Hand-over after the visit to the forestry machine builder

They fit out excavators and crane carriers for contractors on steep ground, and want their own harvester head: 60 a year. It must fell, delimb and crosscut, and between trees also sort and load logs. Today the driver changes tools for that, and they want no tool change at all.

What they need:
- Stems from 100 to 550 mm in diameter.
- Feeding with at least 30 kN, and at 3.5 m/s or more when running free.
- As a grapple: a rated load of 1,500 kg and an opening of at least 1.1 m.
- Working from level to upright (90°), and turning under the crane without end stops.
- At most 1,600 kg, ready to work. Parked on the carrier's deck, at most 1.9 m wide.
- Stem length and diameter reported to the cab over CAN.

What it connects to:
- The crane tip takes an eye 108 mm long on a 45 mm pin.
- Two hoses with 1 inch SAE code 62 flanges bring 300 l/min at 300 bar, with peaks of 350.
- Current is 24 V from a 15 A fuse.
- Contractors stock 0.404 inch harvester chain, which may run at 40 m/s at most.

Safety: a burst hose must not drop the stem or any raised part of the head. Pieces of a broken chain must be stopped before they leave the head towards the cab.

It works in mud, snow, bark and chips, and gets knocked against stumps. Repairs happen at the roadside with hand tools and a welder, and the driver greases it himself, so everything he greases must be reachable from outside.

Materials, processes and suppliers are open.

## Design

## What the forest asks of each joint

The head and its load hang on one eye: 1,450 + 1,500 kg, or 29 kN. The load cases that size the joints are:
- **Tilt:** a level 1,500 kg stem, gripped 451 mm ahead of the tilt axis, gives 1,500 × 9.81 × 0.451 = 6.6 kN m.
- **Grapple:** 15 kN rests on the tines, 305 mm from each arm's pivot.
- **Feed:** 30 kN runs along the stem, about half a metre below whatever carries the rollers.
- **Oil:** 300 l/min is all there is, so force and speed compete.

## One head, two jobs

The rollers, saw and valves are in the way when logs are picked from a pile. The tips of the open tines hang 1,005 below the tilt axis.

| Option | Lowest roller edge below tilt axis | Result |
|---|---|---|
| Fixed feed unit | 837 | 168 above the tips; it strikes the pile |
| Separate grapple | none | a tool change, which is ruled out |
| Whole feed unit folds up 53° | 597 | 408 above the tips; chosen |

So there are three frames: a tilt frame under the crane, a knife frame with the grapple arms, and a carrier with rollers, saw and valves. The carrier hinges behind the knife frame. Its cylinder pushes with 93.5 kN (300 bar on a 63 bore) at 0.20 m, which is 18.7 kN m. Feeding asks 33.9 kN × 0.5 m = 17 kN m. That margin is thin.

## Turning without end

Hoses across an endless joint need a rotary union, with a slip ring below it for current and CAN. Two taper roller bearings carry the shaft. The union's main ways are 25, so 300 l/min runs at 10 m/s. The pressure gallery lies between return and drain, so what passes its seals goes to tank.

A 315 cm³ motor at 190 bar gives 0.95 kN m. A stem held half a metre off balance with the link leaning 15° needs 1.9 kN m, so direct drive fails. Gears of 43 and 14 teeth bring the rated torque to 2.5 kN m after losses.

## Tilting and gripping

Two cylinders at 210 bar push 65.5 kN each. Their shortest lever over the 100° of travel, 73.6 mm, comes at the level end and gives 9.6 kN m against the stem's 6.6. As the head rises, a stem of 550 gets up to 0.77 m ahead of the axis and asks 11.3 kN m, where the cylinders give about 15; upright it asks 9.2 against about 12. What is left must carry the head's own imbalance, which is to be worked out from the pieces' masses, then tested.

Three tines on two arms cross under the stem; two fixed knives lie above it. Fully shut, an arm has 65.5 kN × 63.6 mm = 4.2 kN m. If the load is spread evenly over the tines, the arm with two carries two thirds of it: 10 kN × 0.305 m = 3.1 kN m. At 115° open, the tips stand 1,250 apart. While feeding, the knives' pressure drops to 80 bar to cut drag.

## Feeding on 300 l/min

Two 820 cm³ motors drive 436 rollers directly. Each gives 3,700 N m / 0.218 m = 17 kN, so 33.9 kN together, at about 4.1 m/s. A third such roller would cut the speed to 2.8 m/s, below the 3.5 asked. An idler supports the stem instead.

Each arm cylinder presses its roller on with 17.5 to 28 kN. A link makes both arms close alike. The open rollers span 2 × (490 + 152 + 218) = 1,720; opening 20° further would make 2.0 m, over the limit.

## Sawing

The far side of a 650 stem lies about 829 from the saw's axis, and the bar's nose reaches 856. A 15-tooth sprocket moves 308 mm of chain per turn, so 40 m/s means 7,800 rpm, or 148 l/min through the 19 cm³ motor. The crane brings twice that, so a fixed stop in the saw's valve section holds it to 140 l/min: 7,370 rpm, or 37.8 m/s. A 12.7 plate beside the chain stands behind the hood's slots.

## Pieces and how they are made

At 60 a year, cut plate welded in fixtures needs no patterns, and the roadside welder can repair it. Pivots are bored after welding, so distortion does not reach the bushes.

| Pieces | Material | Process and what it asks |
|---|---|---|
| Frames, arms | S355 | cut plate, some rolled or folded; welded, pivots bored in line |
| Covers, hood | S235 | cut and folded; open corners welded |
| Tine ribs and blades, roller bars | wear steel 450 HB | cut, blades rolled and bevelled |
| Fixed knives | 42CrMo4 | rolled, bevelled, edge hardened |
| Pins | 42CrMo4 | turned or sawn, induction-hardened, ground |
| Cylinder barrels; rods | S355; 42CrMo4 | honed tube; ground and chromed |
| Gears | 16MnCr5 | hobbed, case-hardened |
| Union sleeve | ductile iron | turned and grooved |
| Pivot bushes; eye bushes | phosphor bronze; 16MnCr5 | turned; case-hardened and ground |
| Nose block | acetal | milled |
| Controller box | aluminium | milled, with a sealed lid |

All seven large cylinders share bore 63 and rod 35, in three lengths, so gland, piston and eyes are common. Main pins are 50 and cylinder pins 30. The pins are locked against turning, so wear stays in the replaceable bushes.

Motors, valve bank, bearings, seals, bar, chain, sensors and the two small cylinders are bought.

## Lines and signals

Four guarded hose bundles leave the rotator box and loop forward between the legs to the valve bank. The knife frame's hoses and cables cross the fold axis in a loop that rolls out as the unit comes down.

Twenty solenoids of 0.83 A work in pairs, one of each pair at a time: 8.3 A, plus 1 A for logic. A toothed wheel on the bark reads length. An angle sensor at the right roller arm's pivot reads diameter.

## Building and greasing

1. Weld, bore and paint the frames, then press in the bushes.
2. Fit measuring unit, knife cylinders and arms to the knife frame.
3. Fit roller arms, saw, valves and hood to the carrier; pin it to the knife frame.
4. Add the tilt cylinders, then the tilt frame with its rotator.
5. Lay the hoses, flush and calibrate.

Hidden points are greased through two banks of six nipples; 18 flush nipples serve the rest.

## Check against the brief

| Target | Verdict |
|---|---|
| 60 a year | not shown yet: the processes suit it, with no dedicated moulds or patterns, but hours per head and fixtures have to be worked out |
| Stems 100 to 550 | met by geometry: closes on 80, cuts 650; delimbing to be tested |
| 30 kN, 3.5 m/s | met at the rollers, before the knives' drag: 33.9 kN, 4.1 m/s; grip and net pull to be tested |
| Grapple 1,500 kg, 1.1 m, no tool change | opening met, 1.25 m; load missed when it lies wholly on one arm, which has 4.2 of the 4.6 kN m asked: the knives' pressure must rise; how the arms share the load is to be tested |
| Level to upright | upright met; level missed by 4° when the tilt frame hangs plumb (travel runs from 4° to 104° nose-up): the tilt rods' pins must sit 4° lower about the tilt axis, which gives 0° to 100°, and the shield must be cut back, or it strikes the left leg when the feed unit is folded up; clearance to the legs, the tilt cylinders' ports and the rear cover to be checked; holding a full load upright to be tested |
| Endless turning | met: rotary union and slip ring, no end stops |
| 1,600 kg | not sure yet: the estimate of 1,450 kg leaves only 9%; pieces, hoses and oil have to be summed before release, and the head weighed |
| 1.9 m wide | met, 1.72 m |
| Crane eye, flanges | eye and flanges met: bore 45, length 108, code 62; the drain port needs a third, smaller hose, and the crane brings two: can the buyer add a line to tank? |
| 300 l/min, 300 bar, peaks of 350 | feed drive sized to it; union's return loss and seals to be tested |
| 15 A | met, 9.3 A |
| Chain 40 m/s | met by the stop in the saw's valve section: 37.8 m/s at 140 l/min; saw flow to be tested |
| Burst hose | valves on each large cylinder's load-holding port; to be tested |
| Broken chain | guard fitted; to be tested |
| Mud, snow, chips, knocks | rod wipers, sealed sockets and steel covers fitted; sealing and knocks to be tested |
| Length and diameter on CAN | provided; accuracy to be tested |
| Roadside repair, outside greasing | welded frames and screwed covers suit it; reach to the 18 flush nipples to be tested |

Weak spots:
- On the thinnest stems, full feed force needs a grip coefficient of 17 / 17.5 = 0.97, so it depends on the roller teeth biting. If they slip, the arm cylinders must get more than their 250 bar.
- The fold cylinder has only a tenth in hand; the feed unit's own weight, at each tilt, must be added to that sum before release.
- A load lying wholly on one arm asks 4.6 kN m, more than the 4.2 that the pump gives; the check valves must hold it. For grapple work the knife cylinders must get 300 bar: 93.5 kN × 63.6 mm = 5.9 kN m; tines, levers, tubes and pins have to be worked out for it.
- The rotator has no holding brake and may creep on a slope. This stays open: the motor's leakage under 1.9 kN m has to be worked out, and a brake added if it lets a stem swing.

Open points, not yet in the model that follows:
- Knife pressure, tilt pins and shield, and the sums for the head's mass and the fold cylinder: these hold up its release.
- Rotator: the motor's leakage, and a brake if it needs one.
- Drain line: the buyer must answer before release, as the feed and saw motors' cases drain through it and a no would change the head.

design.py (build123d, millimetres) builds the pieces and their assembly, and ends with product, the parts list, where each made piece names the folder of its shop programs. Part 1 of 5:

FILE: design.py
import math
from functools import cache

from build123d import *


def polar(r, angle, centre=(0, 0)):
    return centre[0] + r * math.cos(math.radians(angle)), centre[1] + r * math.sin(math.radians(angle))


# Plate gauges
T2, T3, T5, T6, T8, T10, T13, T16, T19, T25, T32, T38 = 1.9, 3.42, 4.76, 6.35, 7.94, 9.53, 12.7, 15.88, 19.05, 25.4, 31.75, 38.1
SLIP = 0.3  # play of a turned boss in the cut hole that it is welded into

# Axes. Each link has X across, Y to the rear and Z up; copy 1 is on the left (+X).
TILT_Z, NOSE_DIP, FRAME_LEAN, FOLDED = 582, 2, 6, 53
ROTATOR_Y = 190
FOLD_AT = (70, -278)
KNIFE_X, KNIFE_Z = 305, -241
ARM_X, ARM_Y, ARM_Z = 490, 240, -85
SAW_AT, SAW_HOME = (120, 90), -44
TILT_RANGE, KNIFE_RANGE, ARM_RANGE, SAW_RANGE, GAUGE_RANGE = 100, 115, 76, 100, 27
KNIFE_SHUT = -3.5  # the tines close on a stem of 80, and the rollers bite into it

# Pivots
MAIN_PIN, MAIN_SEAT, BUSH_COLLAR, BUSH_LENGTH = 50, 60, 3, 42
EYE_PIN, EYE_SEAT, STUD_D, STUD_FOOT = 30, 38, 25, 16
PIN_PLAY, BUSH_PRESS, RING_PRESS, END_PLAY = 0.08, 0.08, 0.02, 0.5
ARM_PLAY = 1  # at each end of a roller arm, whose bay is a welded width
BUSH_SHRINK = 0.06  # a bush's bore closes by so much as it is pressed in
FORK, BAY = 41, 102  # clear widths of a rod fork, and of a bay that takes a whole barrel
BOSS_LENGTH = (BAY - FORK) / 2
CAP_SCREW, HEAD_FLAT, MAIN_FLAT = 13, 17, 27
STOP_PLAY, SENSOR_PLAY = 0.5, 0.1  # between flat and stop; for the pin that carries the diameter sensor, the jig sets the stop against a dummy pin
HOLDER_EDGE, HOLDER_BOLTS, HOLDER_ANGLE = 19, [(38, -25), (38, 25)], 70  # axle holder of a tilt pin

# Cylinders
BORE, BARREL_D, ROD_D, GLAND_THREAD, ROD_THREAD, EYE_THREAD = 63, 75, 35, 66, 24, 27
TILT_RAM, LONG_RAM, SHORT_RAM = (453, 180), (430, 229), (392, 177)  # shut length and stroke; the pistons stop the axes at both ends
EYE_R, EYE_FOOT, BARREL_FROM, GLAND_DEPTH, PISTON_AT, PISTON_LENGTH = 32, 36, 46, 46, 66, 32
ROD_FOOT, EYE_STUB, PISTON_GRIP, PISTON_SEAT, CHROME = 44, 24, 18, 26, 0.02
GLAND_GRIP, WIPER_SEAT, EYE_GREASE = 19, 3, 225
# Grooves (from, width, diameter): ISO 5597 for the rod seal, ISO 7425 for slipper seals, guide strips of 1.5, ISO 3601 for O-rings
GLAND_SEAL, ROD_SEAL, ROD_GUIDE, CORE_SEAL = (-33.5, 5.4, 58.2), (-11, 6.3, 43), (-30, 15, 38), (23.5, 2.6, 22.9)
PISTON_SEAL, PISTON_GUIDES = (13.9, 4.2, 52), [(3, 5.6, 60), (23.4, 5.6, 60)]
SEAL_SQUEEZE, LIP_SQUEEZE = 0.7, 0.3  # of the energiser behind a slipper, and of a U-cup's lip, which the oil presses on
PORT_BASE, PORT_ROD, PORT_D, PORT_OUTLET, BURST_VALVE = 13, 40, 28, 14, 22
SMALL_SHUT, SMALL_EYE, STUD_SHOULDER, STUD_FILLET = 243, 20, 20, 1.5

# Tilt frame, from the tilt axis
LEG_IN = 280
LEG_OUT, LEG_MID = LEG_IN + BAY, LEG_IN + BAY / 2
TILT_BASE, TILT_EAR = (182, 518), (85, 80)
BOX_FRONT, BOX_REAR, BOX_FLOOR, BOX_TOP, BOX_MOUTH = 110, 270, 580, 888, 114
SHOULDER = [(BOX_MOUTH, BOX_TOP - T16), (222, BOX_TOP - T16), (LEG_OUT, 790)]
SHOULDER_BEND, LEG_VENTS = 48, [(135, 755), (201, 755), (182, 716), (182, 685)]
WEB = [(56, 340), (BOX_FRONT + T8, BOX_FLOOR - T8)]
BUFFER_AT, BUFFER_D, BUFFER_H, BUFFER_FACE = (284, 792), 76, 40, 38
NIPPLES_X, NIPPLES_Z, NIPPLE_BOSS = (-191, -147, -103, 103, 147, 191), 703, 28
FRONT_RIM = [(-228, 884), (-388, 802), (-380, 616), (-292, 578), (292, 578), (380, 616), (388, 802), (228, 884)]
FRONT_FACE, COVER_TOP, COVER_STUD = 72, 883.2, (106, 330)

# Rotator, on the tilt frame's Z
LUG_D, LUG_W, LUG_L, LUG_FOOT, LUG_TOP, CRANE_PIN, CRANE_PIN_Z = 124, 100, 108, 957, 1235, 45, 1187
PORT_Z, PLUG_Z, DRAIN_X, DRAIN_Z, PORT_RECESS = 1008, 1043, -17, 1078, (40, 2.8)
LUG_STUDS = [(19, PORT_Z + v * 28.6) for v in (-1, 1)]
PORT_BOLTS = [(u * 13.9, v * 28.6) for u in (-1, 1) for v in (-1, 1)]  # SAE J518 code 62, 1 inch
PLUG_BOLTS = [(u * 24, v * 46) for u in (-1, 1) for v in (-1, 1)]
FLANGE_BOLTS = [(s * 160 * math.cos(math.radians(a)), 160 * math.sin(math.radians(a))) for s in (1, -1) for a in (-21, -7, 7, 21)]
FLANGE_TOP, FLANGE_SINK, HOUSING_D = BOX_TOP + T25, 10, 180
LUG_JOINT, LUG_SPIGOT, SHAFT_FLANGE_D, LUG_SINK = FLANGE_TOP + 22, 99, 176, 12.5
SEAL_RECESS, DRAIN_RECESS = (31, 1.9), (18, 1.5)
LUG_BOLTS = [polar(74, 15 + 30 * k + 4 * (k == 0)) for k in range(12)]  # one is out of step, so that the lug fits one way only
TAPER_Z = (818, 870)  # bearings 32020
MODULE, WHEEL_TEETH, PINION_TEETH, SHIFT, BACKLASH = 5, 43, 14, 0.4, 0.3
WHEEL_Z, PINION_Z = (765, 815), (763, 816)
PINION_Y = MODULE * (WHEEL_TEETH + PINION_TEETH) / 2
SHELF_TOP, SHELF_POSTS, POST_SPIGOT = 760, [(68, 150), (-68, 150)], (26, 5)
MOTOR_SEAT, MOTOR_BOLT, MOTOR_PILOT, MOTOR_SPLINE = SHELF_TOP - T25, 53.2, 82.55, (31.8, 27.2, 14)  # SAE A two-bolt flange, shaft 1 1/4 inch with 14 splines
MOTOR_BOLTS, MOTOR_TURN = [polar(s * MOTOR_BOLT, 45) for s in (1, -1)], 45
PINION_SEAT, BRACKET_END, SPLINE_PLAY = 56, 183, 0.3
SHAFT_END, UNION_D, UNION_Z, SLEEVE_D, SLEEVE_FLAT, SLEEVE_FACE = 608, 90, (620, 744.5), 160, 66.5, 77
PASSAGE_D, PASSAGE_R, CABLE_WAY, GALLERY_D = 25, 25, 15, 106
PASSAGES, DRAIN_TOP, DRAIN_KNEE = [(0, PASSAGE_R), (0, -PASSAGE_R)], (-27, 28), (-26, 0, 775)
# Pressure, return and drain. The pressure gallery lies between the other two, so that what passes its seals goes to the tank. The wide lands lie behind those seals.
UNION_WAYS = [((0, 1, 0), 674, 25), ((0, -1, 0), 712, 25), ((-1, 0, 0), 644, 10)]
UNION_SEALS, UNION_GUIDES = [(z, 4.2, 101) for z in (631, 654.5, 689.5, 729)], [(z, 5.6, 93) for z in (622.5, 736.4)]
KEY_Z, KEY_LENGTH, KEY_FLOOR, TAB_W, TAB_FLOOR = 791, 45, 40, 12, 46.5
SHAFT_D, TAB_WASHER, SHAFT_NUT = 100, 1.75, 18  # lock washer MB20 and nut KM20

# Knife frame, from the tilt axis
SIDE_X = LEG_MID + FORK / 2
EAR_X = LEG_MID - FORK / 2 - T13
NOSE_Y, FRONT_Y, REAR_Y = -870, -740, -174
BULKHEAD_Y = (REAR_Y - BAY - T13, REAR_Y - 2 * (BAY + T13))
KNIFE_CYLINDER_Y = (REAR_Y - BAY / 2, BULKHEAD_Y[0] - BAY / 2)
KNIFE_BASE, KNIFE_LEVER, KEEPER_L = (225, -110), (120, 56), 42
FOLD_BASE, FOLD_EYE, FOLD_EAR_X, FOLD_HUB = (-345, 25), (226, 152), 150, 180
RAIL = [(FRONT_Y, -136), (-110, 43)]
DECK = [(-755, -153), (-470, -68), (-208, -43)]
DECK_LUG, TILT_SWITCH, SWITCH_GROMMET, GROMMET_AT = 64, (-52, 40), (-110, -105), (134, -258)
NOSE_TOP = [(NOSE_Y, -187), (-757, -155)]
BLOCK_BOLTS = [(-36, 24), (36, 24)]
BED_Z, BED_R = -735, 400  # arch of the fixed knives and the bed
KNIFE_ARC, KNIFE_WIDTH, BED_ARC, BEVEL, LAND = 37, 98, 17, 30, 2
BEVEL_WIDTH = (T13 - LAND) / math.tan(math.radians(BEVEL))
TUBE_D, TUBE_WALL, KNIFE_HUB = 88.9, 14, 62
TINES = [(1, -451), (-1, -622), (-1, -268)]
TINE_CENTRE, TINE_R, TINE_ARC, TINE_W = (390, 306), 516, (238, 328), 126
TINE_THROAT, TINE_TIP, KNIFE_FEET = 90, (22, 30), (-104, -58)
KEEL_X, GAUGE_PIVOT, GAUGE_WHEEL, GAUGE_LEVER, GAUGE_BASE = 101, (-690, -265), (150, -25), (10, 80), (-435, -120)
GAUGE_ARM_X = KEEL_X - 2 * STUD_SHOULDER - SMALL_EYE

# Feed unit, from the fold axis, as it hangs when folded down
ARM_BAY, ARM_W, ARM_HUB_D, EAR_BOSS, EAR_COLLAR, LINK_BOSS = 302, 280, 100, 80, 4, 54
CARRIER_FRONT, CARRIER_REAR = ARM_Y - ARM_BAY / 2, ARM_Y + ARM_BAY / 2
CARRIER_X, CARRIER_TOP = 418, [(CARRIER_FRONT, 79), (CARRIER_REAR, 124)]
ARM_BASE, ARM_LEVER, LEVER_R, ARM_CYLINDER_Y = (42, 25), (-56, 138), 66, 222
LINK_R, LINK_ANGLES = 109, (130, -69)
LINK_UPPER, LINK_LOWER = (polar(LINK_R, angle) for angle in LINK_ANGLES)
MOTOR_X, ARM_FOOT, RING_R, RING_ARC, ARM_END = 152, -245, 150, 66, 207.8
ARM_WEB_ANGLE, ARM_WEB_FRONT, ARM_WEB_FOOT = 171.4, 62, 227.8
MOTOR_CIRCLE, CAM_RING, ROLLER_CIRCLE, ROLLER_SPIGOT, ROLLER_SEAT = 105, 60, 76, 110, -160
ROLLER_D, ROLLER_W, ROLLER_BARS, DRUM_R, DRUM_TOP = 436, 125, 24, 198, -104
GUARD_AT, GUARD_BOLTS = (167, -67), [(-32, -24), (32, -24)]
IDLER_AT, IDLER_BEARING, IDLER_HALF = (335, -32), (62, 25), 48.8  # bearings BS2-2206
SENSOR_ANGLE, SENSOR_POST, SENSOR_BOLTS, SENSOR_SCREW, SENSOR_WAY = -15, 72, (82, 102), 17, (-375, 20)  # stem diameter, read at the right arm's pivot
FLOOR_Z, WALL_Y = -32, 648
HOOD = [(-345, -40), (-345, 121), (-158, 349), (158, 349), (366, 190), (618, -107), (790, -505), (690, -560)]
HOOD_RIDGE, HOOD_RIM, HOOD_BACK, HOOD_BEND = 609, 765, 850, 14
ROOF = [(-199, 299), (223.4, 299)]
THROAT = [(290, -120), (0, -45)]
SLOT_Y = 696
VALVE_AT, VALVE_H, VALVE_BOLTS = (-110, 515), 220, [(u * 130, v * 45) for u in (-1, 1) for v in (-1, 1)]
TANK_X, TANK_W, TANK_H = 335, 150, 100
BOX_AT, BOX_SIZE = (0, 255), (200, 124, 46)  # controller
LID_SEAL, LID_GROOVE = (178, 110, 12), (2.7, 1.5)
BOX_BOLTS = [(u * 92, v * 54) for u in (-1, 1) for v in (-1, 1)]
BOARD_T, BOARD_PLUGS = 1.6, (-50, 0, 50)  # supply, valves, sensors
SENSOR_SOCKETS = [(BOARD_PLUGS[2] + u * 13, v * 13) for u in (-1, 1) for v in (-1, 1)]
BOARD_SIZE, BOARD_Z, BOARD_BOLTS = (164, 96), 12, [(u * 77, v * 43) for u in (-1, 1) for v in (-1, 1)]

# Saw, along its own axis from the saw wall. All that is thicker than the kerf ends 172 from the axis, short of the stem
CHAIN_PITCH, CHAIN_LINKS, SPROCKET_TEETH = 0.404 * 25.4, 94, 15
BAR_LENGTH = (CHAIN_LINKS - SPROCKET_TEETH) * CHAIN_PITCH  # between centres, with a new chain and the slide at mid travel
BAR_R, BAR_BOLTS, BAR_OIL, SAW_LEVER, SAW_BASE = 45, (98, 140), (152, -35.5), 95, (-188, 203)
SWING_D, SWING_GREASE, SLIDE_X, SLIDE_W, SLIDE_Z, TONGUE_W, SLIDE_TRAVEL, TENSIONER_Z = 106, 45, (74, 160), 44, (17, 59.7), 24, 8, 33
HOLDER_R, HOLDER_END, HOLDER_Z, SAW_CIRCLE, SAW_BEARING_Z = 72, 171, 60, 62, (22, 65)
SAW_PILOT, SAW_SPLINE, SAW_SOCKET, SPROCKET_HEX = 70, (20, 17.3, 14), (13, 19), 21  # the socket's splines end short of its floor, to leave room for chips
BAR_Z = HOLDER_Z + T13 + T10
SAW_SWITCH = polar(130, SAW_HOME, SAW_AT)

# Holes by which wide plates are screwed to the mill's table
TOOLING_D, LEG_TOOLING, EAR_TOOLING, PLATE_TOOLING = 6.6, [(40, 110), (170, 450)], [(42, 62), (72, 28)], [(180, -172), (-180, -172)]
FLANGE_TOOLING, COLLAR_TOOLING = [(70, 105), (-70, 105)], [(39, 39), (-39, -39)]
SPINE_TOOLING, RIB_TOOLING = [(-260, -5), (-70, -220)], [(20, 70), (160, 136)]

CUT = Mode.SUBTRACT
LOW = (Align.CENTER, Align.CENTER, Align.MIN)
PITCH = {3: 0.5, 5: 0.8, 6: 1, 8: 1.25, 10: 1.5, 12: 1.75, 16: 2, 20: 2.5}
X, Y, Z = Vector(1, 0, 0), Vector(0, 1, 0), Vector(0, 0, 1)


# ---------------------------------------------------------------- features

def circle_of(r, count, start=0, centre=(0, 0)):
    return [polar(r, start + 360 * k / count, centre) for k in range(count)]


def both(*half):
    """A symmetric outline from its right half."""
    return [*half, *((-p[0], *p[1:]) for p in half[::-1] if p[0])]


def shape(points):
    """A face through corners (x, y), rounded corners (x, y, radius) and points (x, y, "arc") that an arc passes."""
    at = [Vector(p[0], p[1]) for p in points]
    edges, ends = [], []
    for k, p in enumerate(points):
        first = last = at[k]
        if len(p) == 3 and p[2] != "arc":
            u, v = (at[k - 1] - at[k]).normalized(), (at[(k + 1) % len(at)] - at[k]).normalized()
            half = math.radians(u.get_angle(v)) / 2
            first, last = at[k] + u * (p[2] / math.tan(half)), at[k] + v * (p[2] / math.tan(half))
            edges.append(Edge.make_three_point_arc(first, at[k] + (u + v).normalized() * (p[2] / math.sin(half) - p[2]), last))
        ends.append((first, last))
    for k, p in enumerate(points):
        if p[-1] == "arc":
            edges.append(Edge.make_three_point_arc(at[k - 1], at[k], at[(k + 1) % len(at)]))
        elif points[k - 1][-1] != "arc":
            edges.append(Edge.make_line(ends[k - 1][1], ends[k][0]))
    face = Face(Wire(edges))
    return face if face.normal_at().Z > 0 else -face


def outline(*points, mode=Mode.ADD):
    add(shape(points), mode=mode)


def discs(d, *centres, mode=Mode.ADD):
    with Locations(*centres):
        Circle(d / 2, mode=mode)


def holes(d, *centres):
    discs(d, *centres, mode=CUT)


def lever(a, ra, b, rb, mode=Mode.ADD):
    """Two circles and the tangents between them."""
    way = math.degrees(math.atan2(b[1] - a[1], b[0] - a[0]))
    side = math.degrees(math.acos((ra - rb) / math.dist(a, b)))
    outline(polar(ra, way + side, a), (*polar(ra, way + 180, a), "arc"), polar(ra, way - side, a),
            polar(rb, way - side, b), (*polar(rb, way, b), "arc"), polar(rb, way + side, b), mode=mode)


def inset(points, distances):
    """An anticlockwise polygon with each edge moved inward."""
    lines = []
    for a, b, d in zip(points, [*points[1:], points[0]], distances):
        n = Z.cross(Vector(b) - Vector(a)).normalized()
        lines.append((n.X, n.Y, n.dot(Vector(a)) + d))
    return [((c * e - b * f) / (a * e - b * d), (a * f - c * d) / (a * e - b * d)) for (a, b, c), (d, e, f) in zip([lines[-1], *lines], lines)]


def turned(start, outside, inside=(), lead=1):
    """Half section of a turned piece: steps (diameter, up to z) or cones (diameter, up to z, end diameter) from start, with lead-in chamfers at both ends."""
    def side(steps, way):
        points = [q for (d, z1, *cone), z0 in zip(steps, [start, *(s[1] for s in steps)]) for q in ((d / 2, z0), ([d, *cone][-1] / 2, z1))]
        points = [q for q, last in zip(points, [None, *points]) if q != last]
        (r0, z0), (r1, z1) = points[0], points[-1]
        return [(r0 + way * lead, z0), (r0, z0 + lead), *points[1:-1], (r1, z1 - lead), (r1 + way * lead, z1)]
    inner = side(inside, 1) if inside else [(0, start), (0, outside[-1][1])]
    return Plane.XZ * shape(side(outside, -1) + inner[::-1])


def grooved(d, *grooves, shift=0):
    """Steps of diameter d that are broken by grooves (from, width, diameter)."""
    return [step for z, width, floor in sorted(grooves) for step in ((d, shift + z), (floor, shift + z + width))]


def splines(major, minor, teeth, play=0):
    """Corners of a splined shaft, or with play of its socket. The involute flanks are drawn straight"""
    step = 360 / teeth
    return [polar((d + play) / 2, step * (k + part) + math.copysign(math.degrees(play / d / 2), part))
            for k in range(teeth) for d, part in ((minor, -0.34), (major, -0.14), (major, 0.14), (minor, 0.34))]


def drilled(*specs):
    """Holes (mouth, way, diameter, depth), or tapped ones (mouth, way, thread, depth, thread depth, pitch)."""
    for at, way, d, depth, *thread in specs:
        r = (d - thread[1]) / 2 if thread else d / 2
        mouth = [(d / 2, 0), (d / 2, thread[0]), (r, thread[0])] if thread else [(r, 0)]
        section = Plane.XZ * shape([(0, 0), *mouth, (r, depth), (0, depth + 0.6 * r * (r <= 12.5))])  # drills over 25 are flat
        add(Plane(at, z_dir=way) * Solid.revolve(section, 360, Axis.Z), mode=CUT)


def post(d, z0, z1, *centres, mode=Mode.ADD):
    with Locations(*[(x, y, z0) for x, y in centres or [(0, 0)]]):
        Cylinder(d / 2, z1 - z0, align=LOW, mode=mode)


def block(x0, x1, y0, y1, z0, z1, mode=Mode.ADD):
    with Locations((x0, y0, z0)):
        Box(x1 - x0, y1 - y0, z1 - z0, align=Align.MIN, mode=mode)


def hexagon(flats, z0, z1, mode=Mode.ADD):
    extrude(Plane.XY.offset(z0) * shape(circle_of(flats / math.sqrt(3), 6)), z1 - z0, mode=mode)


def involute(teeth, shift):
    """Outline of a spur gear with a tooth on +X."""
    pitch = MODULE * teeth / 2
    angle = math.radians(20)
    base, tip, root = pitch * math.cos(angle), pitch + MODULE * (1 + shift), pitch - MODULE * (1.25 - shift)
    def half(r):
        roll = math.acos(min(base / r, 1))
        return math.degrees((MODULE * (math.pi / 2 + 2 * shift * math.tan(angle)) - BACKLASH) / 2 / pitch + math.tan(angle) - angle - math.tan(roll) + roll)
    low, step = root + 0.45 * MODULE, math.degrees(MODULE / root)  # under low, the hob's tip leaves a fillet
    flank = [(root, half(low) + (0.34 - 0.1 * shift) * step), (root + 0.13 * MODULE, half(low) + (0.125 - 0.08 * shift) * step, "arc"), (low, half(low)),
             ((low + tip) / 2, half((low + tip) / 2), "arc"), (tip, half(tip))]
    return shape([(*polar(r, 360 * k / teeth + s * a), *arc) for k in range(teeth) for s in (-1, 1) for r, a, *arc in flank[::-s]])


def folded(t, radius, facets, cuts=(), lift=0):
    """Sheet bent over facets. The first runs anticlockwise seen from the metal's side; each other one starts with the two
    corners of its bend. Cuts are (facet, width, centre) or slots (facet, width, centre, centre). lift lays it on another sheet."""
    planes, corners, faces, bends = [], [], [], []
    for k, facet in enumerate(facets):
        at = [Vector(p) for p in facet]
        if k:
            parent = next(j for j in range(k) if facet[0] in facets[j] and facet[1] in facets[j])
            at[:2] = corners[parent][facet[0]], corners[parent][facet[1]]
        normal = (at[1] - at[0]).cross(at[2] - at[1]).normalized()
        at = [p - normal * (p - at[0]).dot(normal) for p in at]
        if k:
            along = (at[1] - at[0]).normalized()
            same = 1 if facets[parent][facets[parent].index(facet[1]) - 1] == facet[0] else -1
            into_parent = planes[parent][1].cross(along) * same
            bends.append((parent, k, at[0], at[1], into_parent, normal.cross(along)))
        out = normal * (-same * planes[parent][0].dot(planes[parent][1])) if k else normal
        planes.append((out.normalized(), normal))
        corners.append(dict(zip(facet, at)))
        faces.append(Face(Wire.make_polygon(at)))

    def trim(k, a, b, inward, width):
        past = (b - a).normalized() * (3 * width)
        faces[k] = faces[k].cut(Face(Wire.make_polygon([a - past - inward, b + past - inward, b + past + inward * width, a - past + inward * width])))
        faces[k] = max(faces[k].faces(), key=lambda f: f.area)

    for k, facet in enumerate(facets):  # gaps of the welded corners
        for a, b in zip(facet, [*facet[1:], facet[0]]):
            across = [planes[j][0] for j, f in enumerate(facets) if j != k and a in f and b in f]
            if across and not any({a, b} == set(f[:2]) for f in facets[1:]):
                inward = planes[k][1].cross(corners[k][b] - corners[k][a]).normalized()
                trim(k, corners[k][a], corners[k][b], inward, 0.6 + lift * max(inward.dot(across[0]), 0))
    arcs = []
    for j, k, a, b, into_j, into_k in bends:
        angle, convex = planes[j][0].get_angle(planes[k][0]), into_k.dot(planes[j][0]) < 0
        r = radius if convex else -radius - t
        setback = abs(r) * math.tan(math.radians(angle / 2))
        trim(j, a, b, into_j, setback)
        trim(k, a, b, into_k, setback)
        arcs.append((angle, r, setback))
    for k, width, *centres in cuts:
        plane = Plane(corners[k][facets[k][0]], z_dir=planes[k][0])
        a, b = (Vector(*tuple(plane.to_local_coords(Vector(c)))[:2]) for c in (centres[0], centres[-1]))
        rim = Wire([Edge.make_line(a, b)]).offset_2d(width / 2) if centres[1:] else Pos(a) * Wire.make_circle(width / 2)
        faces[k] = Compound(faces[k].cut(plane * Solid.extrude(Pos(0, 0, -1) * Face(rim), (0, 0, 2))).faces())
    solids = [Solid.extrude(Pos(out * lift) * f, out * t) for face, (out, _) in zip(faces, planes) for f in face.faces()]
    for (j, k, a, b, into_j, into_k), (angle, r, setback) in zip(bends, arcs):
        along, out, start = (b - a).normalized(), planes[j][0], a + into_j * setback
        spans = [[sorted((e @ s - a).dot(along) for s in (0, 1)) for e in faces[i].edges()
                  if all(abs((e @ s - a).dot(inward) - setback) < 1e-4 for s in (0, 0.5, 1))] for i, inward in ((j, into_j), (k, into_k))]
        for low, high in ((max(p[0], q[0]), min(p[1], q[1])) for p in spans[0] for q in spans[1]):
            if high - low > 1:
                section = Face(Wire.make_polygon([start + along * s + out * h for s, h in ((low, lift), (high, lift), (high, lift + t), (low, lift + t))]))
                solids.append(Solid.revolve(section, angle, Axis(start - out * r, into_j.cross(out) * r)))
    return solids[0].fuse(*solids[1:], tol=1e-4).clean()


def rolled(radius, t, arc, keep):
    """Plate rolled about Z over arc degrees to each side of +X, as far as its inner face lies in the solid keep."""
    line = Rot(0, 0, -arc) * Edge.make_line((radius, 0, -1000), (radius, 0, 1000))
    face = (Face.revolve(line, 2 * arc, Axis.Z) & keep).faces()[0]
    return Solid.thicken(face, t if face.normal_at().X > 0 else -t)


# ---------------------------------------------------------------- places

def flank(x):
    """A plate drawn in Y, Z, its thickness running left from x."""
    return Plane.YZ.offset(x).location


def flanks(x, t):
    return [flank(x), flank(-x - t)]


def wall(y):
    """A plate drawn in X, Z, its thickness running forward from y."""
    return Plane.XZ.offset(-y).location


def slope(a, b):
    """A plate drawn in X and along the line a to b in Y, Z."""
    return Plane((0, *a), X, X.cross(Vector(0, b[0] - a[0], b[1] - a[1]))).location


def pitch_of(a, b):
    """A plate drawn along the line a to b in X, Z, and in Y."""
    way = Vector(b[0] - a[0], 0, b[1] - a[1])
    return Plane((a[0], 0, a[1]), way, way.cross(Y)).location


def aim(at, way):
    return Plane(at, z_dir=way).location


def facing(at, way, toward):
    """The place of a pin's head, with its flat toward that side."""
    return Plane(at, toward, way).location


def spot(place, *at):
    return tuple((place * Pos(*(at or (0, 0, 0)))).position)


def xz(p, y, side=1):
    return side * p[0], y, p[1]


def other(facet):
    return [(-x, y, z) for x, y, z in facet]


FLIP = Rot(180, 0, 0)
KNIFE_FRAME = Pos(0, 0, TILT_Z) * Rot(NOSE_DIP, 0, 0)
TILT_FRAME = Pos(0, 0, TILT_Z) * Rot(FRAME_LEAN, 0, 0)
ROTATOR = TILT_FRAME * Pos(0, ROTATOR_Y, 0)
CARRIER = KNIFE_FRAME * Pos(0, *FOLD_AT) * Rot(FOLDED, 0, 0)
GAUGE = KNIFE_FRAME * Pos(0, *GAUGE_PIVOT)
GAUGE_AXLE = GAUGE * flank(0) * Pos(*GAUGE_WHEEL)
ARMS = [CARRIER * Pos(0, ARM_Y, ARM_Z) * Rot(0, 0, turn) * Pos(ARM_X, 0, 0) for turn in (0, 180)]
MOTORS = [arm * Pos(MOTOR_X, 0, ARM_FOOT) for arm in ARMS]
GUARD = Pos(*xz(GUARD_AT, 0)) * Rot(0, 45, 0)
GUARD_HOLES = [spot(GUARD, u, 0, w)[::2] for u, w in GUARD_BOLTS]
SAW = CARRIER * Plane(xz(SAW_AT, WALL_Y), xz(polar(1, SAW_HOME), 0), Y).location
CONTROLLER = CARRIER * wall(WALL_Y - T16) * Pos(*BOX_AT)
HOOD_TOP, HOOD_MID, HOOD_LOW = Pos(0, 0, HOOD[3][1]), pitch_of(*HOOD[4:6]), pitch_of(*HOOD[5:7])
SHOULDERS = [pitch_of(*SHOULDER[1:]), Rot(0, 0, 180) * pitch_of(*SHOULDER[1:])]
BOX_MID, BOX_HALF = (BOX_FRONT + BOX_REAR) / 2, (BOX_REAR - BOX_FRONT) / 2
TAB_AT, TAB_REACH, LEG_TAB = (76, 54), 28, (240, 704)

# Screws on the hood
SHIELD_BOLTS = [HOOD_TOP * Pos(107, 585), HOOD_TOP * Pos(-107, 585), HOOD_MID * Pos(140, 578), HOOD_MID * Pos(190, 412)]
SHIELD_STUDS = [HOOD_TOP * Pos(122, 485), HOOD_TOP * Pos(-122, 485)]
FILLER = HOOD_MID * Pos(64, 515, -1)  # mouth of the chain oil tank
TANK_TOP = Plane(FILLER.inverse() * Pos(0, 0, FLOOR_Z + TANK_H))
NECK_LENGTH = -TANK_TOP.origin.dot(TANK_TOP.z_dir) / TANK_TOP.z_dir.Z
HOOD_NIPPLES = [HOOD_TOP * Pos(38 * k - 95, 552) for k in range(6)]
HOOD_SEATS, SEAT_BOLTS = [HOOD_MID * Pos(212, 0), pitch_of(*HOOD[:2]) * Pos(12, 0)], [(22, 460), (110, 523)]
HOOD_SCREWS = [seat * Pos(*q) for seat in HOOD_SEATS for q in SEAT_BOLTS]
COVER_BOLTS = [HOOD_LOW * Pos(74, 596), HOOD_LOW * Pos(330, 606)]

# Drillings
PORT_WAY, DRAIN_WAY = Vector(-LUG_W / 2, PASSAGE_R + 4).normalized(), Vector(DRAIN_KNEE) - Vector(*DRAIN_TOP, LUG_JOINT)
LUG_HOLES = [((*q, LUG_JOINT), (0, 0, 1), PASSAGE_D, PORT_Z - LUG_JOINT + 6) for q in PASSAGES]  # they rise between the screw holes of the ports
LUG_HOLES += [(tuple((X * (LUG_W / 2) - PORT_WAY * 8) * s + Z * PORT_Z), tuple(PORT_WAY * s), PASSAGE_D, 62) for s in (1, -1)]
LUG_HOLES += [((0, 0, LUG_JOINT), (0, 0, 1), CABLE_WAY, PLUG_Z - LUG_JOINT + 8), ((0, -LUG_L / 2, PLUG_Z), (0, 1, 0), 24, LUG_L / 2)]
LUG_HOLES += [((*DRAIN_TOP, LUG_JOINT), (0, 0, 1), 12, DRAIN_Z - LUG_JOINT), ((DRAIN_X, LUG_L / 2, DRAIN_Z), (0, -1, 0), 22, 32, 14, 1.5)]
LUG_HOLES += [((s * LUG_W / 2, u, PORT_Z + v), (-s, 0, 0), 12, 28, 25, 1.75) for s in (1, -1) for u, v in PORT_BOLTS]  # for the standard's M12x45
LUG_HOLES += [((u, -LUG_L / 2, PLUG_Z + v), (0, 1, 0), 5, 15, 12, 0.8) for u, v in PLUG_BOLTS]
LUG_HOLES += [((x, LUG_L / 2, z), (0, -1, 0), 10, 17, 14.5, 1.5) for x, z in LUG_STUDS]
SHAFT_HOLES = [((*q, LUG_JOINT), (0, 0, -1), PASSAGE_D, LUG_JOINT - z + 6) for q, (_, z, _) in zip(PASSAGES, UNION_WAYS)]
SHAFT_HOLES += [(tuple(Vector(*DRAIN_TOP, LUG_JOINT) - DRAIN_WAY.normalized() * 2), tuple(DRAIN_WAY.normalized()), 14, DRAIN_WAY.length + 4),
                ((*DRAIN_KNEE[:2], SHAFT_END), (0, 0, 1), 16, DRAIN_KNEE[2] - SHAFT_END, 20, 2)]
SHAFT_HOLES += [((w[0] * UNION_D / 2, w[1] * UNION_D / 2, z), (-w[0], -w[1], 0), d - 1, UNION_D / 2 - PASSAGE_R - 2) for w, z, d in UNION_WAYS]
SHAFT_HOLES += [((0, 0, SHAFT_END), (0, 0, 1), 18, 22, 16, 2)]
SLEEVE_PORTS = [((s * SLEEVE_FACE, 0, z), (-s, 0, 0), *port)  # ISO 9974 M33x2 for the hoses of 1 inch
                for s, (_, z, _), port in zip((-1, 1, 1), UNION_WAYS, [(33, 21, 18, 2)] * 2 + [(22, 15.6, 13.3, 1.5)])]
SLEEVE_WAYS = [(at, way, d, SLEEVE_FACE - GALLERY_D / 2 + 3) for (at, way, *_), (_, _, d) in zip(SLEEVE_PORTS, UNION_WAYS)]
BRACKET_HOLES = [((0, BRACKET_END, T25 / 2), (0, -1, 0), 8, 17, 15, 1.25), ((-24, 106, T25), (0, 0, -1), 8, T25 + 5, 12, 1.25)]  # grease for the bush and the teeth
TANK_HOLES = [((-30, TANK_H / 2, 60), (0, -1, 0), 22, 13, 10, 1.5),
              ((spot(FILLER, 0, 0, -NECK_LENGTH)[0] - TANK_X, TANK_H / 2, WALL_Y - T16 - spot(FILLER)[1]), (0, -1, 0), 20, 10)]
NECK_HOLE = ((0, 0, 0), (0, 0, -1), 22, NECK_LENGTH + 16, 15, 1.5)
ELBOW_HOLES = [((PORT_D / 2, 0, PORT_OUTLET), (-1, 0, 0), 16, 18, 14, 1.5)]  # M16x1.5, for hoses DN10
SENSOR_HOLES = [((r, 0, SENSOR_POST), (0, 0, -1), 8, 22, 19, 1.25) for r in SENSOR_BOLTS]
SLIDE_HOLES = [((x, 0, HOLDER_Z + T13), (0, 0, -1), 12, 20, 17.3, 1.75) for x in BAR_BOLTS]
SLIDE_HOLES += [((SLIDE_X[0], 0, TENSIONER_Z), (1, 0, 0), 22, 34, 31, 1.5), ((SLIDE_X[0] + 37, SLIDE_W / 2, TENSIONER_Z), (0, -1, 0), 10, 22, 9, 1)]
ROD_EYE_HOLE = ((ROD_FOOT, 0, T38 / 2), (-1, 0, 0), EYE_THREAD, 36, 32, 2)
GLAND_HOLES = [((s * 28, 0, 8), (0, 0, -1), 6, 5) for s in (1, -1)]  # for a pin spanner


def grease_hole(d, wall, z, angle=0):
    """Tapped through the wall of a hub, for a nipple or line with a taper thread M8."""
    return (*polar(d / 2, angle), z), (*polar(-1, angle), 0), 8, wall + 5, wall + 3, 1.25


def greaseway(depth):
    """From the head of a pin to its bush."""
    return [((0, 0, 5), (0, 0, -1), 8, depth + 7, 9, 1.25), ((EYE_PIN / 2, 0, -depth), (-1, 0, 0), 3, EYE_PIN / 2)]


def cap_holes(length):
    return [((0, s * CAP_SCREW, z), (0, 0, way), 10, 26, 21, 1.5) for s in (1, -1) for z, way in ((0, 1), (length, -1))]


def sensor_holes(tail):
    return [((0, s * SENSOR_SCREW, tail), (0, 0, 1), 5, 15, 12, 0.8) for s in (1, -1)]


def barrel_end(size):
    return PISTON_AT + PISTON_LENGTH + size[1] + GLAND_DEPTH


def port_heights(size):
    return BARREL_FROM + PORT_BASE, barrel_end(size) - PORT_ROD


def port_holes(size):
    return [((0, BARREL_D / 2, z), (0, -1, 0), 12, 10) for z in port_heights(size)]


KNIFE_PIN_LENGTH = REAR_Y - FRONT_Y + 2 * T19
FOLD_PIN_LENGTH = 2 * (FOLD_HUB + BUSH_COLLAR + END_PLAY + T19)
TUBE_FROM, TUBE_TO = FRONT_Y + BUSH_COLLAR + END_PLAY, REAR_Y - BUSH_COLLAR - END_PLAY
ARM_GRIP, TILT_GRIP, PIN_TAIL = ARM_BAY + 2 * (T25 + EAR_COLLAR), BAY + 2 * T13, 7
TILT_HUB, ARM_HUB = BAY - 2 * (BUSH_COLLAR + END_PLAY), ARM_BAY - 2 * (BUSH_COLLAR + ARM_PLAY)
GREASE = {"eye": grease_hole(2 * EYE_R, 13, T38 / 2, EYE_GREASE), "rotator": grease_hole(HOUSING_D, 21, 860, -10), "tilt": grease_hole(90, 15, TILT_HUB / 2, -40),
          "knife": grease_hole(TUBE_D, TUBE_WALL, 200), "fold": grease_hole(84, 12, FOLD_HUB + 90, 110), "arm": grease_hole(ARM_HUB_D, 20, ARM_HUB / 2 + 50),
          "gauge": grease_hole(56, 9, KEEL_X - 10, 160), "swing": grease_hole(SWING_D, 9, SWING_GREASE, -90),
          "rotator right": grease_hole(HOUSING_D, 21, 860, 190)}
PLUNGER_HOLE = grease_hole(SWING_D, 9, TENSIONER_Z)
EYE_BUSH_HOLE, SWING_BUSH_HOLE = ((*polar(20, EYE_GREASE), 0), (*polar(-1, EYE_GREASE), 0), 4, 8), ((0, -45, SWING_GREASE), (0, 1, 0), 4, 8)
PINION_BUSH_HOLE = ((0, 30, T25 / 2), (0, -1, 0), 4, 8)
HOLDER_HOLES = [polar(math.hypot(*q), HOLDER_ANGLE + math.degrees(math.atan2(q[1], q[0]))) for q in HOLDER_BOLTS]
LINK_GREASEWAY, IDLER_GREASEWAY = greaseway(T16 + FORK / 2), greaseway(T13 + BAY / 2)


# ---------------------------------------------------------------- tilt frame


@cache
def make_leg_plate():
    with BuildPart() as p:
        with BuildSketch():
            outline(polar(60, 163), (0, -60, "arc"), polar(60, -22), (195, 315), (280, 502, 120), (268, 656), (BOX_REAR, SHOULDER[2][1]),
                    (BOX_FRONT, SHOULDER[2][1]), (BOX_FRONT, 600), (65, 480, 300), (5, 210, 300))
            holes(MAIN_PIN, (0, 0))
            holes(EYE_PIN, TILT_BASE)
            holes(18, *LEG_VENTS)
            holes(12, LEG_TAB)
        extrude(amount=T13)
    return p.part


@cache
def make_inner_leg_plate():
    with BuildPart() as p:
        with BuildSketch():
            outline(polar(56, 160), (0, -56, "arc"), polar(56, -22), (145, 315), (BOX_REAR, 510, 120), (BOX_REAR, BOX_FLOOR - T8),
                    (100, BOX_FLOOR - T8), (22, 210, 300))
            holes(TOOLING_D, *LEG_TOOLING)
            holes(10, *HOLDER_HOLES)
            holes(MAIN_PIN, (0, 0))
            holes(EYE_PIN, TILT_BASE)
        extrude(amount=T13)
    return p.part


@cache
def make_leg_web():
    with BuildPart() as p:
        with BuildSketch():
            outline(*both((BAY / 2 - 8, 18), (BAY / 2 - 8, 0), (BAY / 2, 0), (BAY / 2, math.dist(*WEB) - 2)), (0, 58, "arc"))
        extrude(amount=T8)
    return p.part


@cache
def make_box_floor():
    with BuildPart() as p:
        with BuildSketch():
            Rectangle(2 * LEG_OUT, 2 * BOX_HALF)
            with Locations((175, 0), (-175, 0)):
                RectangleRounded(170, 120, 30, mode=CUT)  # hose ways
            holes(50, (LEG_MID, 38), (-LEG_MID, 38))
            holes(5.5, (18, ROTATOR_Y - BOX_MID), (-18, ROTATOR_Y - BOX_MID))
            holes(16, (0, ROTATOR_Y - BOX_MID))
        extrude(amount=T8)
    return p.part


def box_wall():
    outline(*both((LEG_OUT, BOX_FLOOR), SHOULDER[2], (*SHOULDER[1], SHOULDER_BEND), SHOULDER[0], (BOX_MOUTH, 745, 15)))


@cache
def make_box_front():
    with BuildPart() as p:
        with BuildSketch():
            box_wall()
            holes(8, *[(x, NIPPLES_Z) for x in NIPPLES_X])
        extrude(amount=T13)
    return p.part


@cache
def make_box_rear():
    with BuildPart() as p:
        with BuildSketch():
            box_wall()
            holes(70, (-135, 650))  # hose way
        extrude(amount=T13)
    return p.part


@cache
def make_shoulder():
    with BuildPart() as p:
        a, b, c = SHOULDER
        add(folded(T16, SHOULDER_BEND, [[xz(a, -BOX_HALF), xz(b, -BOX_HALF), xz(b, BOX_HALF), xz(a, BOX_HALF)],
                                        [xz(b, BOX_HALF), xz(b, -BOX_HALF), xz(c, -BOX_HALF), xz(c, BOX_HALF)]]))
        post(16, BOX_TOP - T16, BOX_TOP, *FLANGE_BOLTS[:4], mode=CUT)
        with Locations(*[SHOULDERS[0] * Pos(TAB_AT[0], s * TAB_AT[1]) for s in (1, -1)]):
            Cylinder(6, T16, align=LOW, mode=CUT)
    return p.part


@cache
def make_front_cover():
    with BuildPart() as p:
        face = [xz(q, FRONT_FACE) for q in inset(FRONT_RIM, [38] * 8)]
        rim = [xz(q, BOX_FRONT - 2) for q in FRONT_RIM]
        skirts = [[face[k], face[k - 1], rim[k - 1], rim[k]] for k in range(8)]
        cuts = [(0, 30, (s * NIPPLES_X[3], 0, NIPPLES_Z), (s * NIPPLES_X[5], 0, NIPPLES_Z)) for s in (1, -1)]
        for s, skirt in ((1, 8), (-1, 2)):
            cuts += [(0, BUFFER_D + 8, xz(BUFFER_AT, 0, s)), (skirt, BUFFER_D + 8, xz(BUFFER_AT, 60, s), xz(BUFFER_AT, 82, s))]
        cuts.append((1, 116, (0, 90, 866), (0, 130, 910)))  # round the stop block
        add(folded(T3, 5, [face, *skirts], cuts))
    return p.part


@cache
def make_rear_cover():
    with BuildPart() as p:
        y = BOX_REAR + 2
        a, b, c, d = (300, 420, 690), (300, 420, 790), (169, 350, COVER_TOP), (228, y, COVER_TOP)
        e, f, g, h = (290, 392, 600), (270, 330, 540), (391.7, y, 799.1), (391.7, y, 640)
        band = lambda p, q: [*other([p]), p, q, *other([q])]
        wing = [[a, b, g, h], [b, g, d, c], [h, a, e, (340, 300, 580)]]
        add(folded(T3, 5, [band(b, a), band(b, c), band(c, d), band(a, e), band(e, f), *wing, *map(other, wing)],
                   [(2, HOUSING_D + 10, (0, ROTATOR_Y, BOX_TOP)), (2, 13.5, (*COVER_STUD, BOX_TOP))]))
    return p.part


@cache
def make_cover_tab():
    with BuildPart() as p:
        with BuildSketch():
            outline((24, 0), (0, -24, "arc"), (-24, 0), (-32, TAB_REACH + 8), (32, TAB_REACH + 8))
            holes(13.5, (0, 0))
        extrude(amount=T5)
    return p.part


@cache
def make_buffer_post():
    with BuildPart() as p:
        revolve(turned(0, [(50, BOX_FRONT - BUFFER_FACE - BUFFER_H)], [(12, BOX_FRONT - BUFFER_FACE - BUFFER_H)]))
    return p.part


@cache
def make_nipple_boss():
    with BuildPart() as p:
        revolve(turned(0, [(24, NIPPLE_BOSS)], [(8, NIPPLE_BOSS)]))
    return p.part


@cache
def make_motor_shelf():
    with BuildPart() as p:
        with BuildSketch():
            outline(*both((58, 84, 10), (92, 130, 20), (92, 170, 20), (50, 200, 20)))
            holes(MOTOR_PILOT, (0, PINION_Y))
            holes(12, *[(x, PINION_Y + y) for x, y in MOTOR_BOLTS])
            holes(17.5, *SHELF_POSTS)
        extrude(amount=T25)
        post(POST_SPIGOT[0], T25 - POST_SPIGOT[1], T25, *SHELF_POSTS, mode=CUT)
    return p.part


@cache
def make_shelf_post():
    with BuildPart() as p:
        d, deep, top = POST_SPIGOT[0] - 0.04, POST_SPIGOT[1] - 0.5, TAPER_Z[0] - SHELF_TOP  # its spigots line the motor up with the pinion's bush
        revolve(turned(-deep, [(d, 0), (40, top), (d, top + deep)], [(17, top + deep)], 0.5))
    return p.part


# ---------------------------------------------------------------- rotator


@cache
def make_lug():
    with BuildPart() as p:
        revolve(Plane.XZ * shape([(0, LUG_JOINT), (LUG_SPIGOT / 2, LUG_JOINT), (LUG_SPIGOT / 2, LUG_FOOT), (LUG_D / 2, LUG_FOOT),
                                  (LUG_D / 2, LUG_TOP - 16), (LUG_D / 2 - 16, LUG_TOP), (0, LUG_TOP)]))
        block(-LUG_W / 2, LUG_W / 2, -LUG_L / 2, LUG_L / 2, LUG_JOINT, LUG_TOP, Mode.INTERSECT)
        post(SEAL_RECESS[0], LUG_JOINT, LUG_JOINT + SEAL_RECESS[1], *PASSAGES, mode=CUT)
        post(DRAIN_RECESS[0], LUG_JOINT, LUG_JOINT + DRAIN_RECESS[1], DRAIN_TOP, mode=CUT)
        drilled(((0, -LUG_L / 2, CRANE_PIN_Z), (0, 1, 0), CRANE_PIN, LUG_L), *LUG_HOLES)
    return p.part


@cache
def make_lug_collar():
    with BuildPart() as p:
        revolve(turned(FLANGE_TOP + 2, [(190, LUG_FOOT)], [(SHAFT_FLANGE_D, LUG_JOINT), (LUG_SPIGOT + SLIP, LUG_FOOT)], 2))
        post(TOOLING_D, LUG_JOINT, LUG_FOOT, *COLLAR_TOOLING, mode=CUT)
        post(13.5, LUG_JOINT, LUG_FOOT, *LUG_BOLTS, mode=CUT)
        post(20, LUG_FOOT - LUG_SINK, LUG_FOOT, *LUG_BOLTS, mode=CUT)
    return p.part


def turned_shaft():
    """The rotator's shaft is one piece with its flange. The union's seals ride up a cone onto the hardened, ground journal."""
    with BuildPart() as p:
        journal, clip = UNION_D - 0.04, UNION_Z[0] - 0.15
        revolve(turned(SHAFT_END, [(85.6, SHAFT_END + 1.5), (85.6, SHAFT_END + 7, journal), (journal, clip - 3.15), (86.5, clip), (journal, UNION_Z[1] + 0.3),
                                   (SHAFT_D, WHEEL_Z[0] + 1), (SHAFT_D - 3, WHEEL_Z[0] + 6), (SHAFT_D, TAPER_Z[0] + 1), (SHAFT_D + RING_PRESS, TAPER_Z[1] + 32),
                                   (120, FLANGE_TOP + 2), (SHAFT_FLANGE_D - 0.1, LUG_JOINT)]))
        fillet(p.edges().filter_by(GeomType.CIRCLE).filter_by(lambda e: abs(e.radius - 60) + abs(e.arc_center.Z - FLANGE_TOP - 2) < 0.01), 2)
    return p.part


@cache
def make_rotator_shaft():
    with BuildPart() as p:
        add(turned_shaft())
        post(CABLE_WAY, SHAFT_END, LUG_JOINT, mode=CUT)
        post(12, FLANGE_TOP, LUG_JOINT, *LUG_BOLTS, mode=CUT)
        with BuildSketch(Plane.YZ.offset(KEY_FLOOR)):
            with Locations((0, KEY_Z)):
                RectangleRounded(28, KEY_LENGTH + 8.2, 4)  # DIN 6885 keyway 28 x 10
        extrude(amount=20, mode=CUT)
        block(TAB_FLOOR - 0.3, SHAFT_D, -TAB_W / 2 - 0.1, TAB_W / 2 + 0.1, UNION_Z[1], KEY_Z, CUT)  # for the lock washer's tongue
        drilled(*SHAFT_HOLES)
    return p.part


@cache
def make_cone_spacer():
    with BuildPart() as p:
        revolve(turned(TAPER_Z[0] + 32, [(114, TAPER_Z[1])], [(SHAFT_D + SLIP, TAPER_Z[1])], 0.5))  # ground to set the bearings, so that the nut is drawn solid
    return p.part


@cache
def make_port_flange():
    with BuildPart() as p:
        with BuildSketch():
            outline(*both((28, -43, 11), (33, 0, 40), (28, 43, 11)))  # blanks the port until the crane's hose is fitted
            holes(13, *PORT_BOLTS)
        extrude(amount=T8)
        post(PORT_RECESS[0], 0, PORT_RECESS[1], mode=CUT)
    return p.part


@cache
def make_rotator_flange():
    with BuildPart() as p:
        with BuildSketch():
            outline(*both((52, -126, 10), (178, -88, 50), (192, 0, 200), (178, 88, 50), (60, 150, 40)))
            holes(HOUSING_D + SLIP, (0, 0))
            holes(17.5, *FLANGE_BOLTS)
            holes(TOOLING_D, *FLANGE_TOOLING)
        extrude(amount=T25)
        post(26, T25 - FLANGE_SINK, T25, *FLANGE_BOLTS, mode=CUT)
    return p.part


@cache
def make_stop_block():
    with BuildPart() as p:
        block(-48, 48, 0, 35, -35, 0)
    return p.part


@cache
def make_rotator_housing():
    with BuildPart() as p:
        revolve(turned(TAPER_Z[0], [(HOUSING_D, FLANGE_TOP)], [(150 - 2 * RING_PRESS, TAPER_Z[0] + 32), (138, TAPER_Z[1]), (150 - 2 * RING_PRESS, FLANGE_TOP)]))
        drilled(GREASE["rotator"], GREASE["rotator right"])
    return p.part


@cache
def make_rotator_wheel():
    with BuildPart() as p:
        extrude(Plane.XY.offset(WHEEL_Z[0]) * involute(WHEEL_TEETH, -SHIFT), WHEEL_Z[1] - WHEEL_Z[0])
        post(122, WHEEL_Z[1], TAPER_Z[0])
        post(SHAFT_D + 0.04, WHEEL_Z[0], TAPER_Z[0], mode=CUT)
        block(0, KEY_FLOOR + 16.4, -14.02, 14.02, WHEEL_Z[0], TAPER_Z[0], CUT)
    return p.part


@cache
def make_pinion():
    with BuildPart() as p:
        extrude(Plane.XY.offset(PINION_Z[0]) * involute(PINION_TEETH, SHIFT), PINION_Z[1] - PINION_Z[0])
        top = TAPER_Z[0] + T25
        revolve(turned(PINION_Z[0], [(MAIN_PIN - PIN_PLAY, top)]))  # it sits on the motor's shaft, and a bush carries this journal
        post(MOTOR_SPLINE[1] + SPLINE_PLAY, PINION_Z[0], top, mode=CUT)
        extrude(Plane.XY.offset(PINION_Z[0]) * shape(splines(*MOTOR_SPLINE, SPLINE_PLAY)), top - PINION_Z[0], mode=CUT)
    return p.part


@cache
def make_pinion_bush():
    with BuildPart() as p:
        revolve(turned(-1.5, [(62, 0), (PINION_SEAT + BUSH_PRESS, T25)], [*grooved(MAIN_PIN + BUSH_SHRINK, (T25 / 2 - 2, 4, MAIN_PIN + 1.6)), (MAIN_PIN + BUSH_SHRINK, T25)], 0.5))
        drilled(PINION_BUSH_HOLE)
    return p.part


@cache
def make_pinion_bracket():
    with BuildPart() as p:
        with BuildSketch():
            outline(*both((78, 20), (92, 130), (92, 172, 20), (30, BRACKET_END, 40)))
            holes(HOUSING_D, (0, 0))
            holes(PINION_SEAT, (0, PINION_Y))
            holes(16, *SHELF_POSTS)
        extrude(amount=T25)
        post(POST_SPIGOT[0], 0, POST_SPIGOT[1], *SHELF_POSTS, mode=CUT)
        drilled(*BRACKET_HOLES)
    return p.part


@cache
def make_union_sleeve():
    with BuildPart() as p:
        bore, galleries = UNION_D + SLIP, [(z - (d + 1) / 2, d + 1, GALLERY_D) for _, z, d in UNION_WAYS]
        revolve(turned(UNION_Z[0], [(SLEEVE_D, UNION_Z[1])], [*grooved(bore, *UNION_SEALS, *UNION_GUIDES, *galleries), (bore, UNION_Z[1])]))
        block(-SLEEVE_FACE, SLEEVE_FACE, -SLEEVE_FLAT, SLEEVE_FLAT, *UNION_Z, Mode.INTERSECT)  # two flats seat the fittings; the box's walls hold the other two
        drilled(*SLEEVE_PORTS, *SLEEVE_WAYS)
    return p.part

# ---------------------------------------------------------------- knife frame


def tilt_ear():
    """The rear end that side plate, doubler and inner ear share."""
    return [RAIL[1], (-45, 65), polar(36, 112, TILT_EAR), (*polar(36, 30, TILT_EAR), "arc"), polar(36, -36, TILT_EAR), (-27, -140, 10)]


def tilt_bores():
    holes(90 + SLIP, (0, 0))
    holes(EYE_PIN, TILT_EAR)
    holes(TOOLING_D, *EAR_TOOLING)


def arch():
    holes(2 * BED_R, (0, BED_Z))


def knife_foot(x):
    """Corners of a plate's foot on the back of the rear knife. The slope of the back opens the joint as a groove, which is welded through."""
    return [(y, BED_Z + math.sqrt(BED_R ** 2 - x ** 2)) for y in KNIFE_FEET]


def side_plate(window, grease):
    with BuildPart() as p:
        with BuildSketch():
            outline(RAIL[0], *tilt_ear(), (window + BAY / 2, -144), (window + BAY / 2, -60, 12), (window - BAY / 2, -60, 12), (window - BAY / 2, -144),
                    (-669, -148, 20), (FRONT_Y, -200))
            tilt_bores()
            holes(24, (grease, -120))
        extrude(amount=T10)
    return p.part


@cache
def make_left_side_plate():
    return side_plate(*KNIFE_CYLINDER_Y)


@cache
def make_right_side_plate():
    return side_plate(*KNIFE_CYLINDER_Y[::-1])


@cache
def make_side_doubler():
    with BuildPart() as p:
        with BuildSketch():
            outline((-165, 27), *tilt_ear(), (-165, -143))
            outline((-138, -6, 20), (-68, 18, 12), (-58, -38, 40), (-12, -70, 8), (-38, -110, 12), (-132, -108, 20), mode=CUT)
            tilt_bores()
        extrude(amount=T10)
    return p.part


@cache
def make_inner_ear():
    with BuildPart() as p:
        with BuildSketch():
            outline((-450, -60), (-450, -54), *tilt_ear(), (REAR_Y + T19, -140), (REAR_Y + T19, -60))
            tilt_bores()
            holes(18, TILT_SWITCH)
            holes(16, SWITCH_GROMMET)
        extrude(amount=T13)
    return p.part


@cache
def make_side_rail():
    with BuildPart() as p:
        with BuildSketch():
            Rectangle(FORK, math.dist(*RAIL), align=(Align.CENTER, Align.MIN))
        extrude(amount=T10)
    return p.part


@cache
def make_front_bearing_plate():
    with BuildPart() as p:
        with BuildSketch():
            outline(*both((292, -380), (346.5, -264), (346.5, -156)))
            arch()
            holes(MAIN_PIN, (KNIFE_X, KNIFE_Z), (-KNIFE_X, KNIFE_Z))
            holes(TOOLING_D, *PLATE_TOOLING)
            holes(110, (185, -245), (-185, -245))
            holes(90, (0, -250))  # above it, the plate stops the measuring arm
        extrude(amount=T19)
    return p.part


@cache
def make_rear_bearing_plate():
    with BuildPart() as p:
        with BuildSketch():
            outline(*both((125, -362), (240, -330, 30), (SIDE_X, -285, 30), (SIDE_X, -60), (90, -60), (80, -65), (46, -65), (36, -85, 12)))
            arch()
            holes(MAIN_PIN, (KNIFE_X, KNIFE_Z), (-KNIFE_X, KNIFE_Z))
            holes(EYE_PIN, (-KNIFE_BASE[0], KNIFE_BASE[1]))
            holes(TOOLING_D, *PLATE_TOOLING)
            lever((-65, -200), 65, (65, -200), 65, CUT)
            holes(16, GROMMET_AT)
        extrude(amount=T19)
    return p.part


def bulkhead(base):
    with BuildPart() as p:
        with BuildSketch():
            outline(*both((115, -355), (235, -175, 40), (SIDE_X, -140), (SIDE_X, -65)))
            arch()
            holes(EYE_PIN, *[(s * KNIFE_BASE[0], KNIFE_BASE[1]) for s in base])
            holes(TOOLING_D, *PLATE_TOOLING)
            lever((-70, -195), 75, (70, -195), 75, CUT)
        extrude(amount=T13)
    return p.part


@cache
def make_middle_bulkhead():
    return bulkhead((1, -1))


@cache
def make_front_bulkhead():
    return bulkhead((1,))


@cache
def make_keel():
    with BuildPart() as p:
        with BuildSketch():
            foot = BED_Z + math.sqrt(BED_R ** 2 - KEEL_X ** 2)
            outline((FRONT_Y, foot), (BULKHEAD_Y[1], foot), (BULKHEAD_Y[1], -200), (FRONT_Y, -220))
            holes(EYE_PIN, GAUGE_PIVOT)
        extrude(amount=T10)
    return p.part


@cache
def make_bed_rib():
    with BuildPart() as p:
        with BuildSketch():
            foot = BED_Z + math.sqrt(BED_R ** 2 - KEEL_X ** 2)  # carries the keel on under a knife cylinder
            outline((-BAY / 2, foot), (BAY / 2, foot), (BAY / 2, -268), (-BAY / 2, -268))
        extrude(amount=T13)
    return p.part


@cache
def make_gauge_anchor():
    with BuildPart() as p:
        with BuildSketch():
            outline((BULKHEAD_Y[1], -142), (BULKHEAD_Y[1], -72), polar(22, 130, GAUGE_BASE), (*polar(22, 200, GAUGE_BASE), "arc"), polar(22, 270, GAUGE_BASE))
            holes(STUD_FOOT + SLIP, GAUGE_BASE)
        extrude(amount=T19)
    return p.part


@cache
def make_bed():
    with BuildPart() as p:
        with BuildSketch(Plane.YZ):
            Rectangle(BED_R, KNIFE_PIN_LENGTH, align=(Align.CENTER, Align.MIN))
            lever((0, 320), 12, (0, 450), 12, CUT)
        add(rolled(BED_R - T13, T13, BED_ARC, extrude(amount=BED_R, mode=Mode.PRIVATE).solid()))
    return p.part


@cache
def make_fold_ear():
    with BuildPart() as p:
        with BuildSketch():
            outline((REAR_Y + T19, -150), polar(56, 70, FOLD_AT), (*polar(56, 0, FOLD_AT), "arc"), polar(56, -90, FOLD_AT),
                    (-35, -334, 20), *knife_foot(FOLD_EAR_X)[::-1], (REAR_Y + T19, -320))
            holes(84 + SLIP, FOLD_AT)
            holes(20, (-35, -280))
        extrude(amount=T19)
    return p.part


@cache
def make_fold_bracket():
    with BuildPart() as p:
        with BuildSketch():
            # The spine that leads the fold cylinder's force to the fold hub
            outline((BULKHEAD_Y[1], -65), (REAR_Y + T19, -65), (REAR_Y + T19, -320), *knife_foot(BAY / 2), (-40, -334),
                    polar(56, -90, FOLD_AT), (*polar(56, 0, FOLD_AT), "arc"), polar(56, 70, FOLD_AT), (5, -195, 50), (-70, 50, 90), polar(36, 88, FOLD_BASE), (*polar(36, 125, FOLD_BASE), "arc"), polar(36, 165, FOLD_BASE))
            holes(84 + SLIP, FOLD_AT)
            holes(EYE_PIN, FOLD_BASE)
            holes(TOOLING_D, *SPINE_TOOLING)
        extrude(amount=T13)
    return p.part


def hub(d, length, grease):
    """A boss that is bored right through, so that the bushes at its ends are in line."""
    with BuildPart() as p:
        revolve(turned(0, [(d, length)], [(MAIN_SEAT, length)]))
        drilled(grease)
    return p.part


@cache
def make_tilt_hub():
    return hub(90, TILT_HUB, GREASE["tilt"])


@cache
def make_fold_hub():
    return hub(84, 2 * FOLD_HUB, GREASE["fold"])


@cache
def make_nose_plate():
    with BuildPart() as p:
        with BuildSketch():
            outline(*both((255, -420), (323, -275), (323, NOSE_TOP[0][1])))
            arch()
            holes(70, (281, -246), (-281, -246))
            holes(40, (203, -282))
        extrude(amount=T13)
    return p.part


@cache
def make_nose_doubler():
    with BuildPart() as p:
        with BuildSketch():
            outline(*both((232, -420), (128, -268, 90), (66, -232, 20), (62, -190)))
            arch()
        extrude(amount=T10)
    return p.part


@cache
def make_nose_gusset():
    with BuildPart() as p:
        with BuildSketch():
            outline((0, 0), (0, 46), (-10, 46), (-36, 30, "arc"), (-54, 0))  # it backs the knife, with no seam near the hardened edge
        extrude(amount=T13)
    return p.part


@cache
def make_nose_top():
    with BuildPart() as p:
        with BuildSketch():
            outline(*both((322.4, 0), (346.6, math.dist(*NOSE_TOP))))
            for s in (1, -1):
                with Locations((s * 165, 66)):
                    RectangleRounded(176, 66, 28, mode=CUT)
            holes(11, *BLOCK_BOLTS)
        extrude(amount=T8)
    return p.part
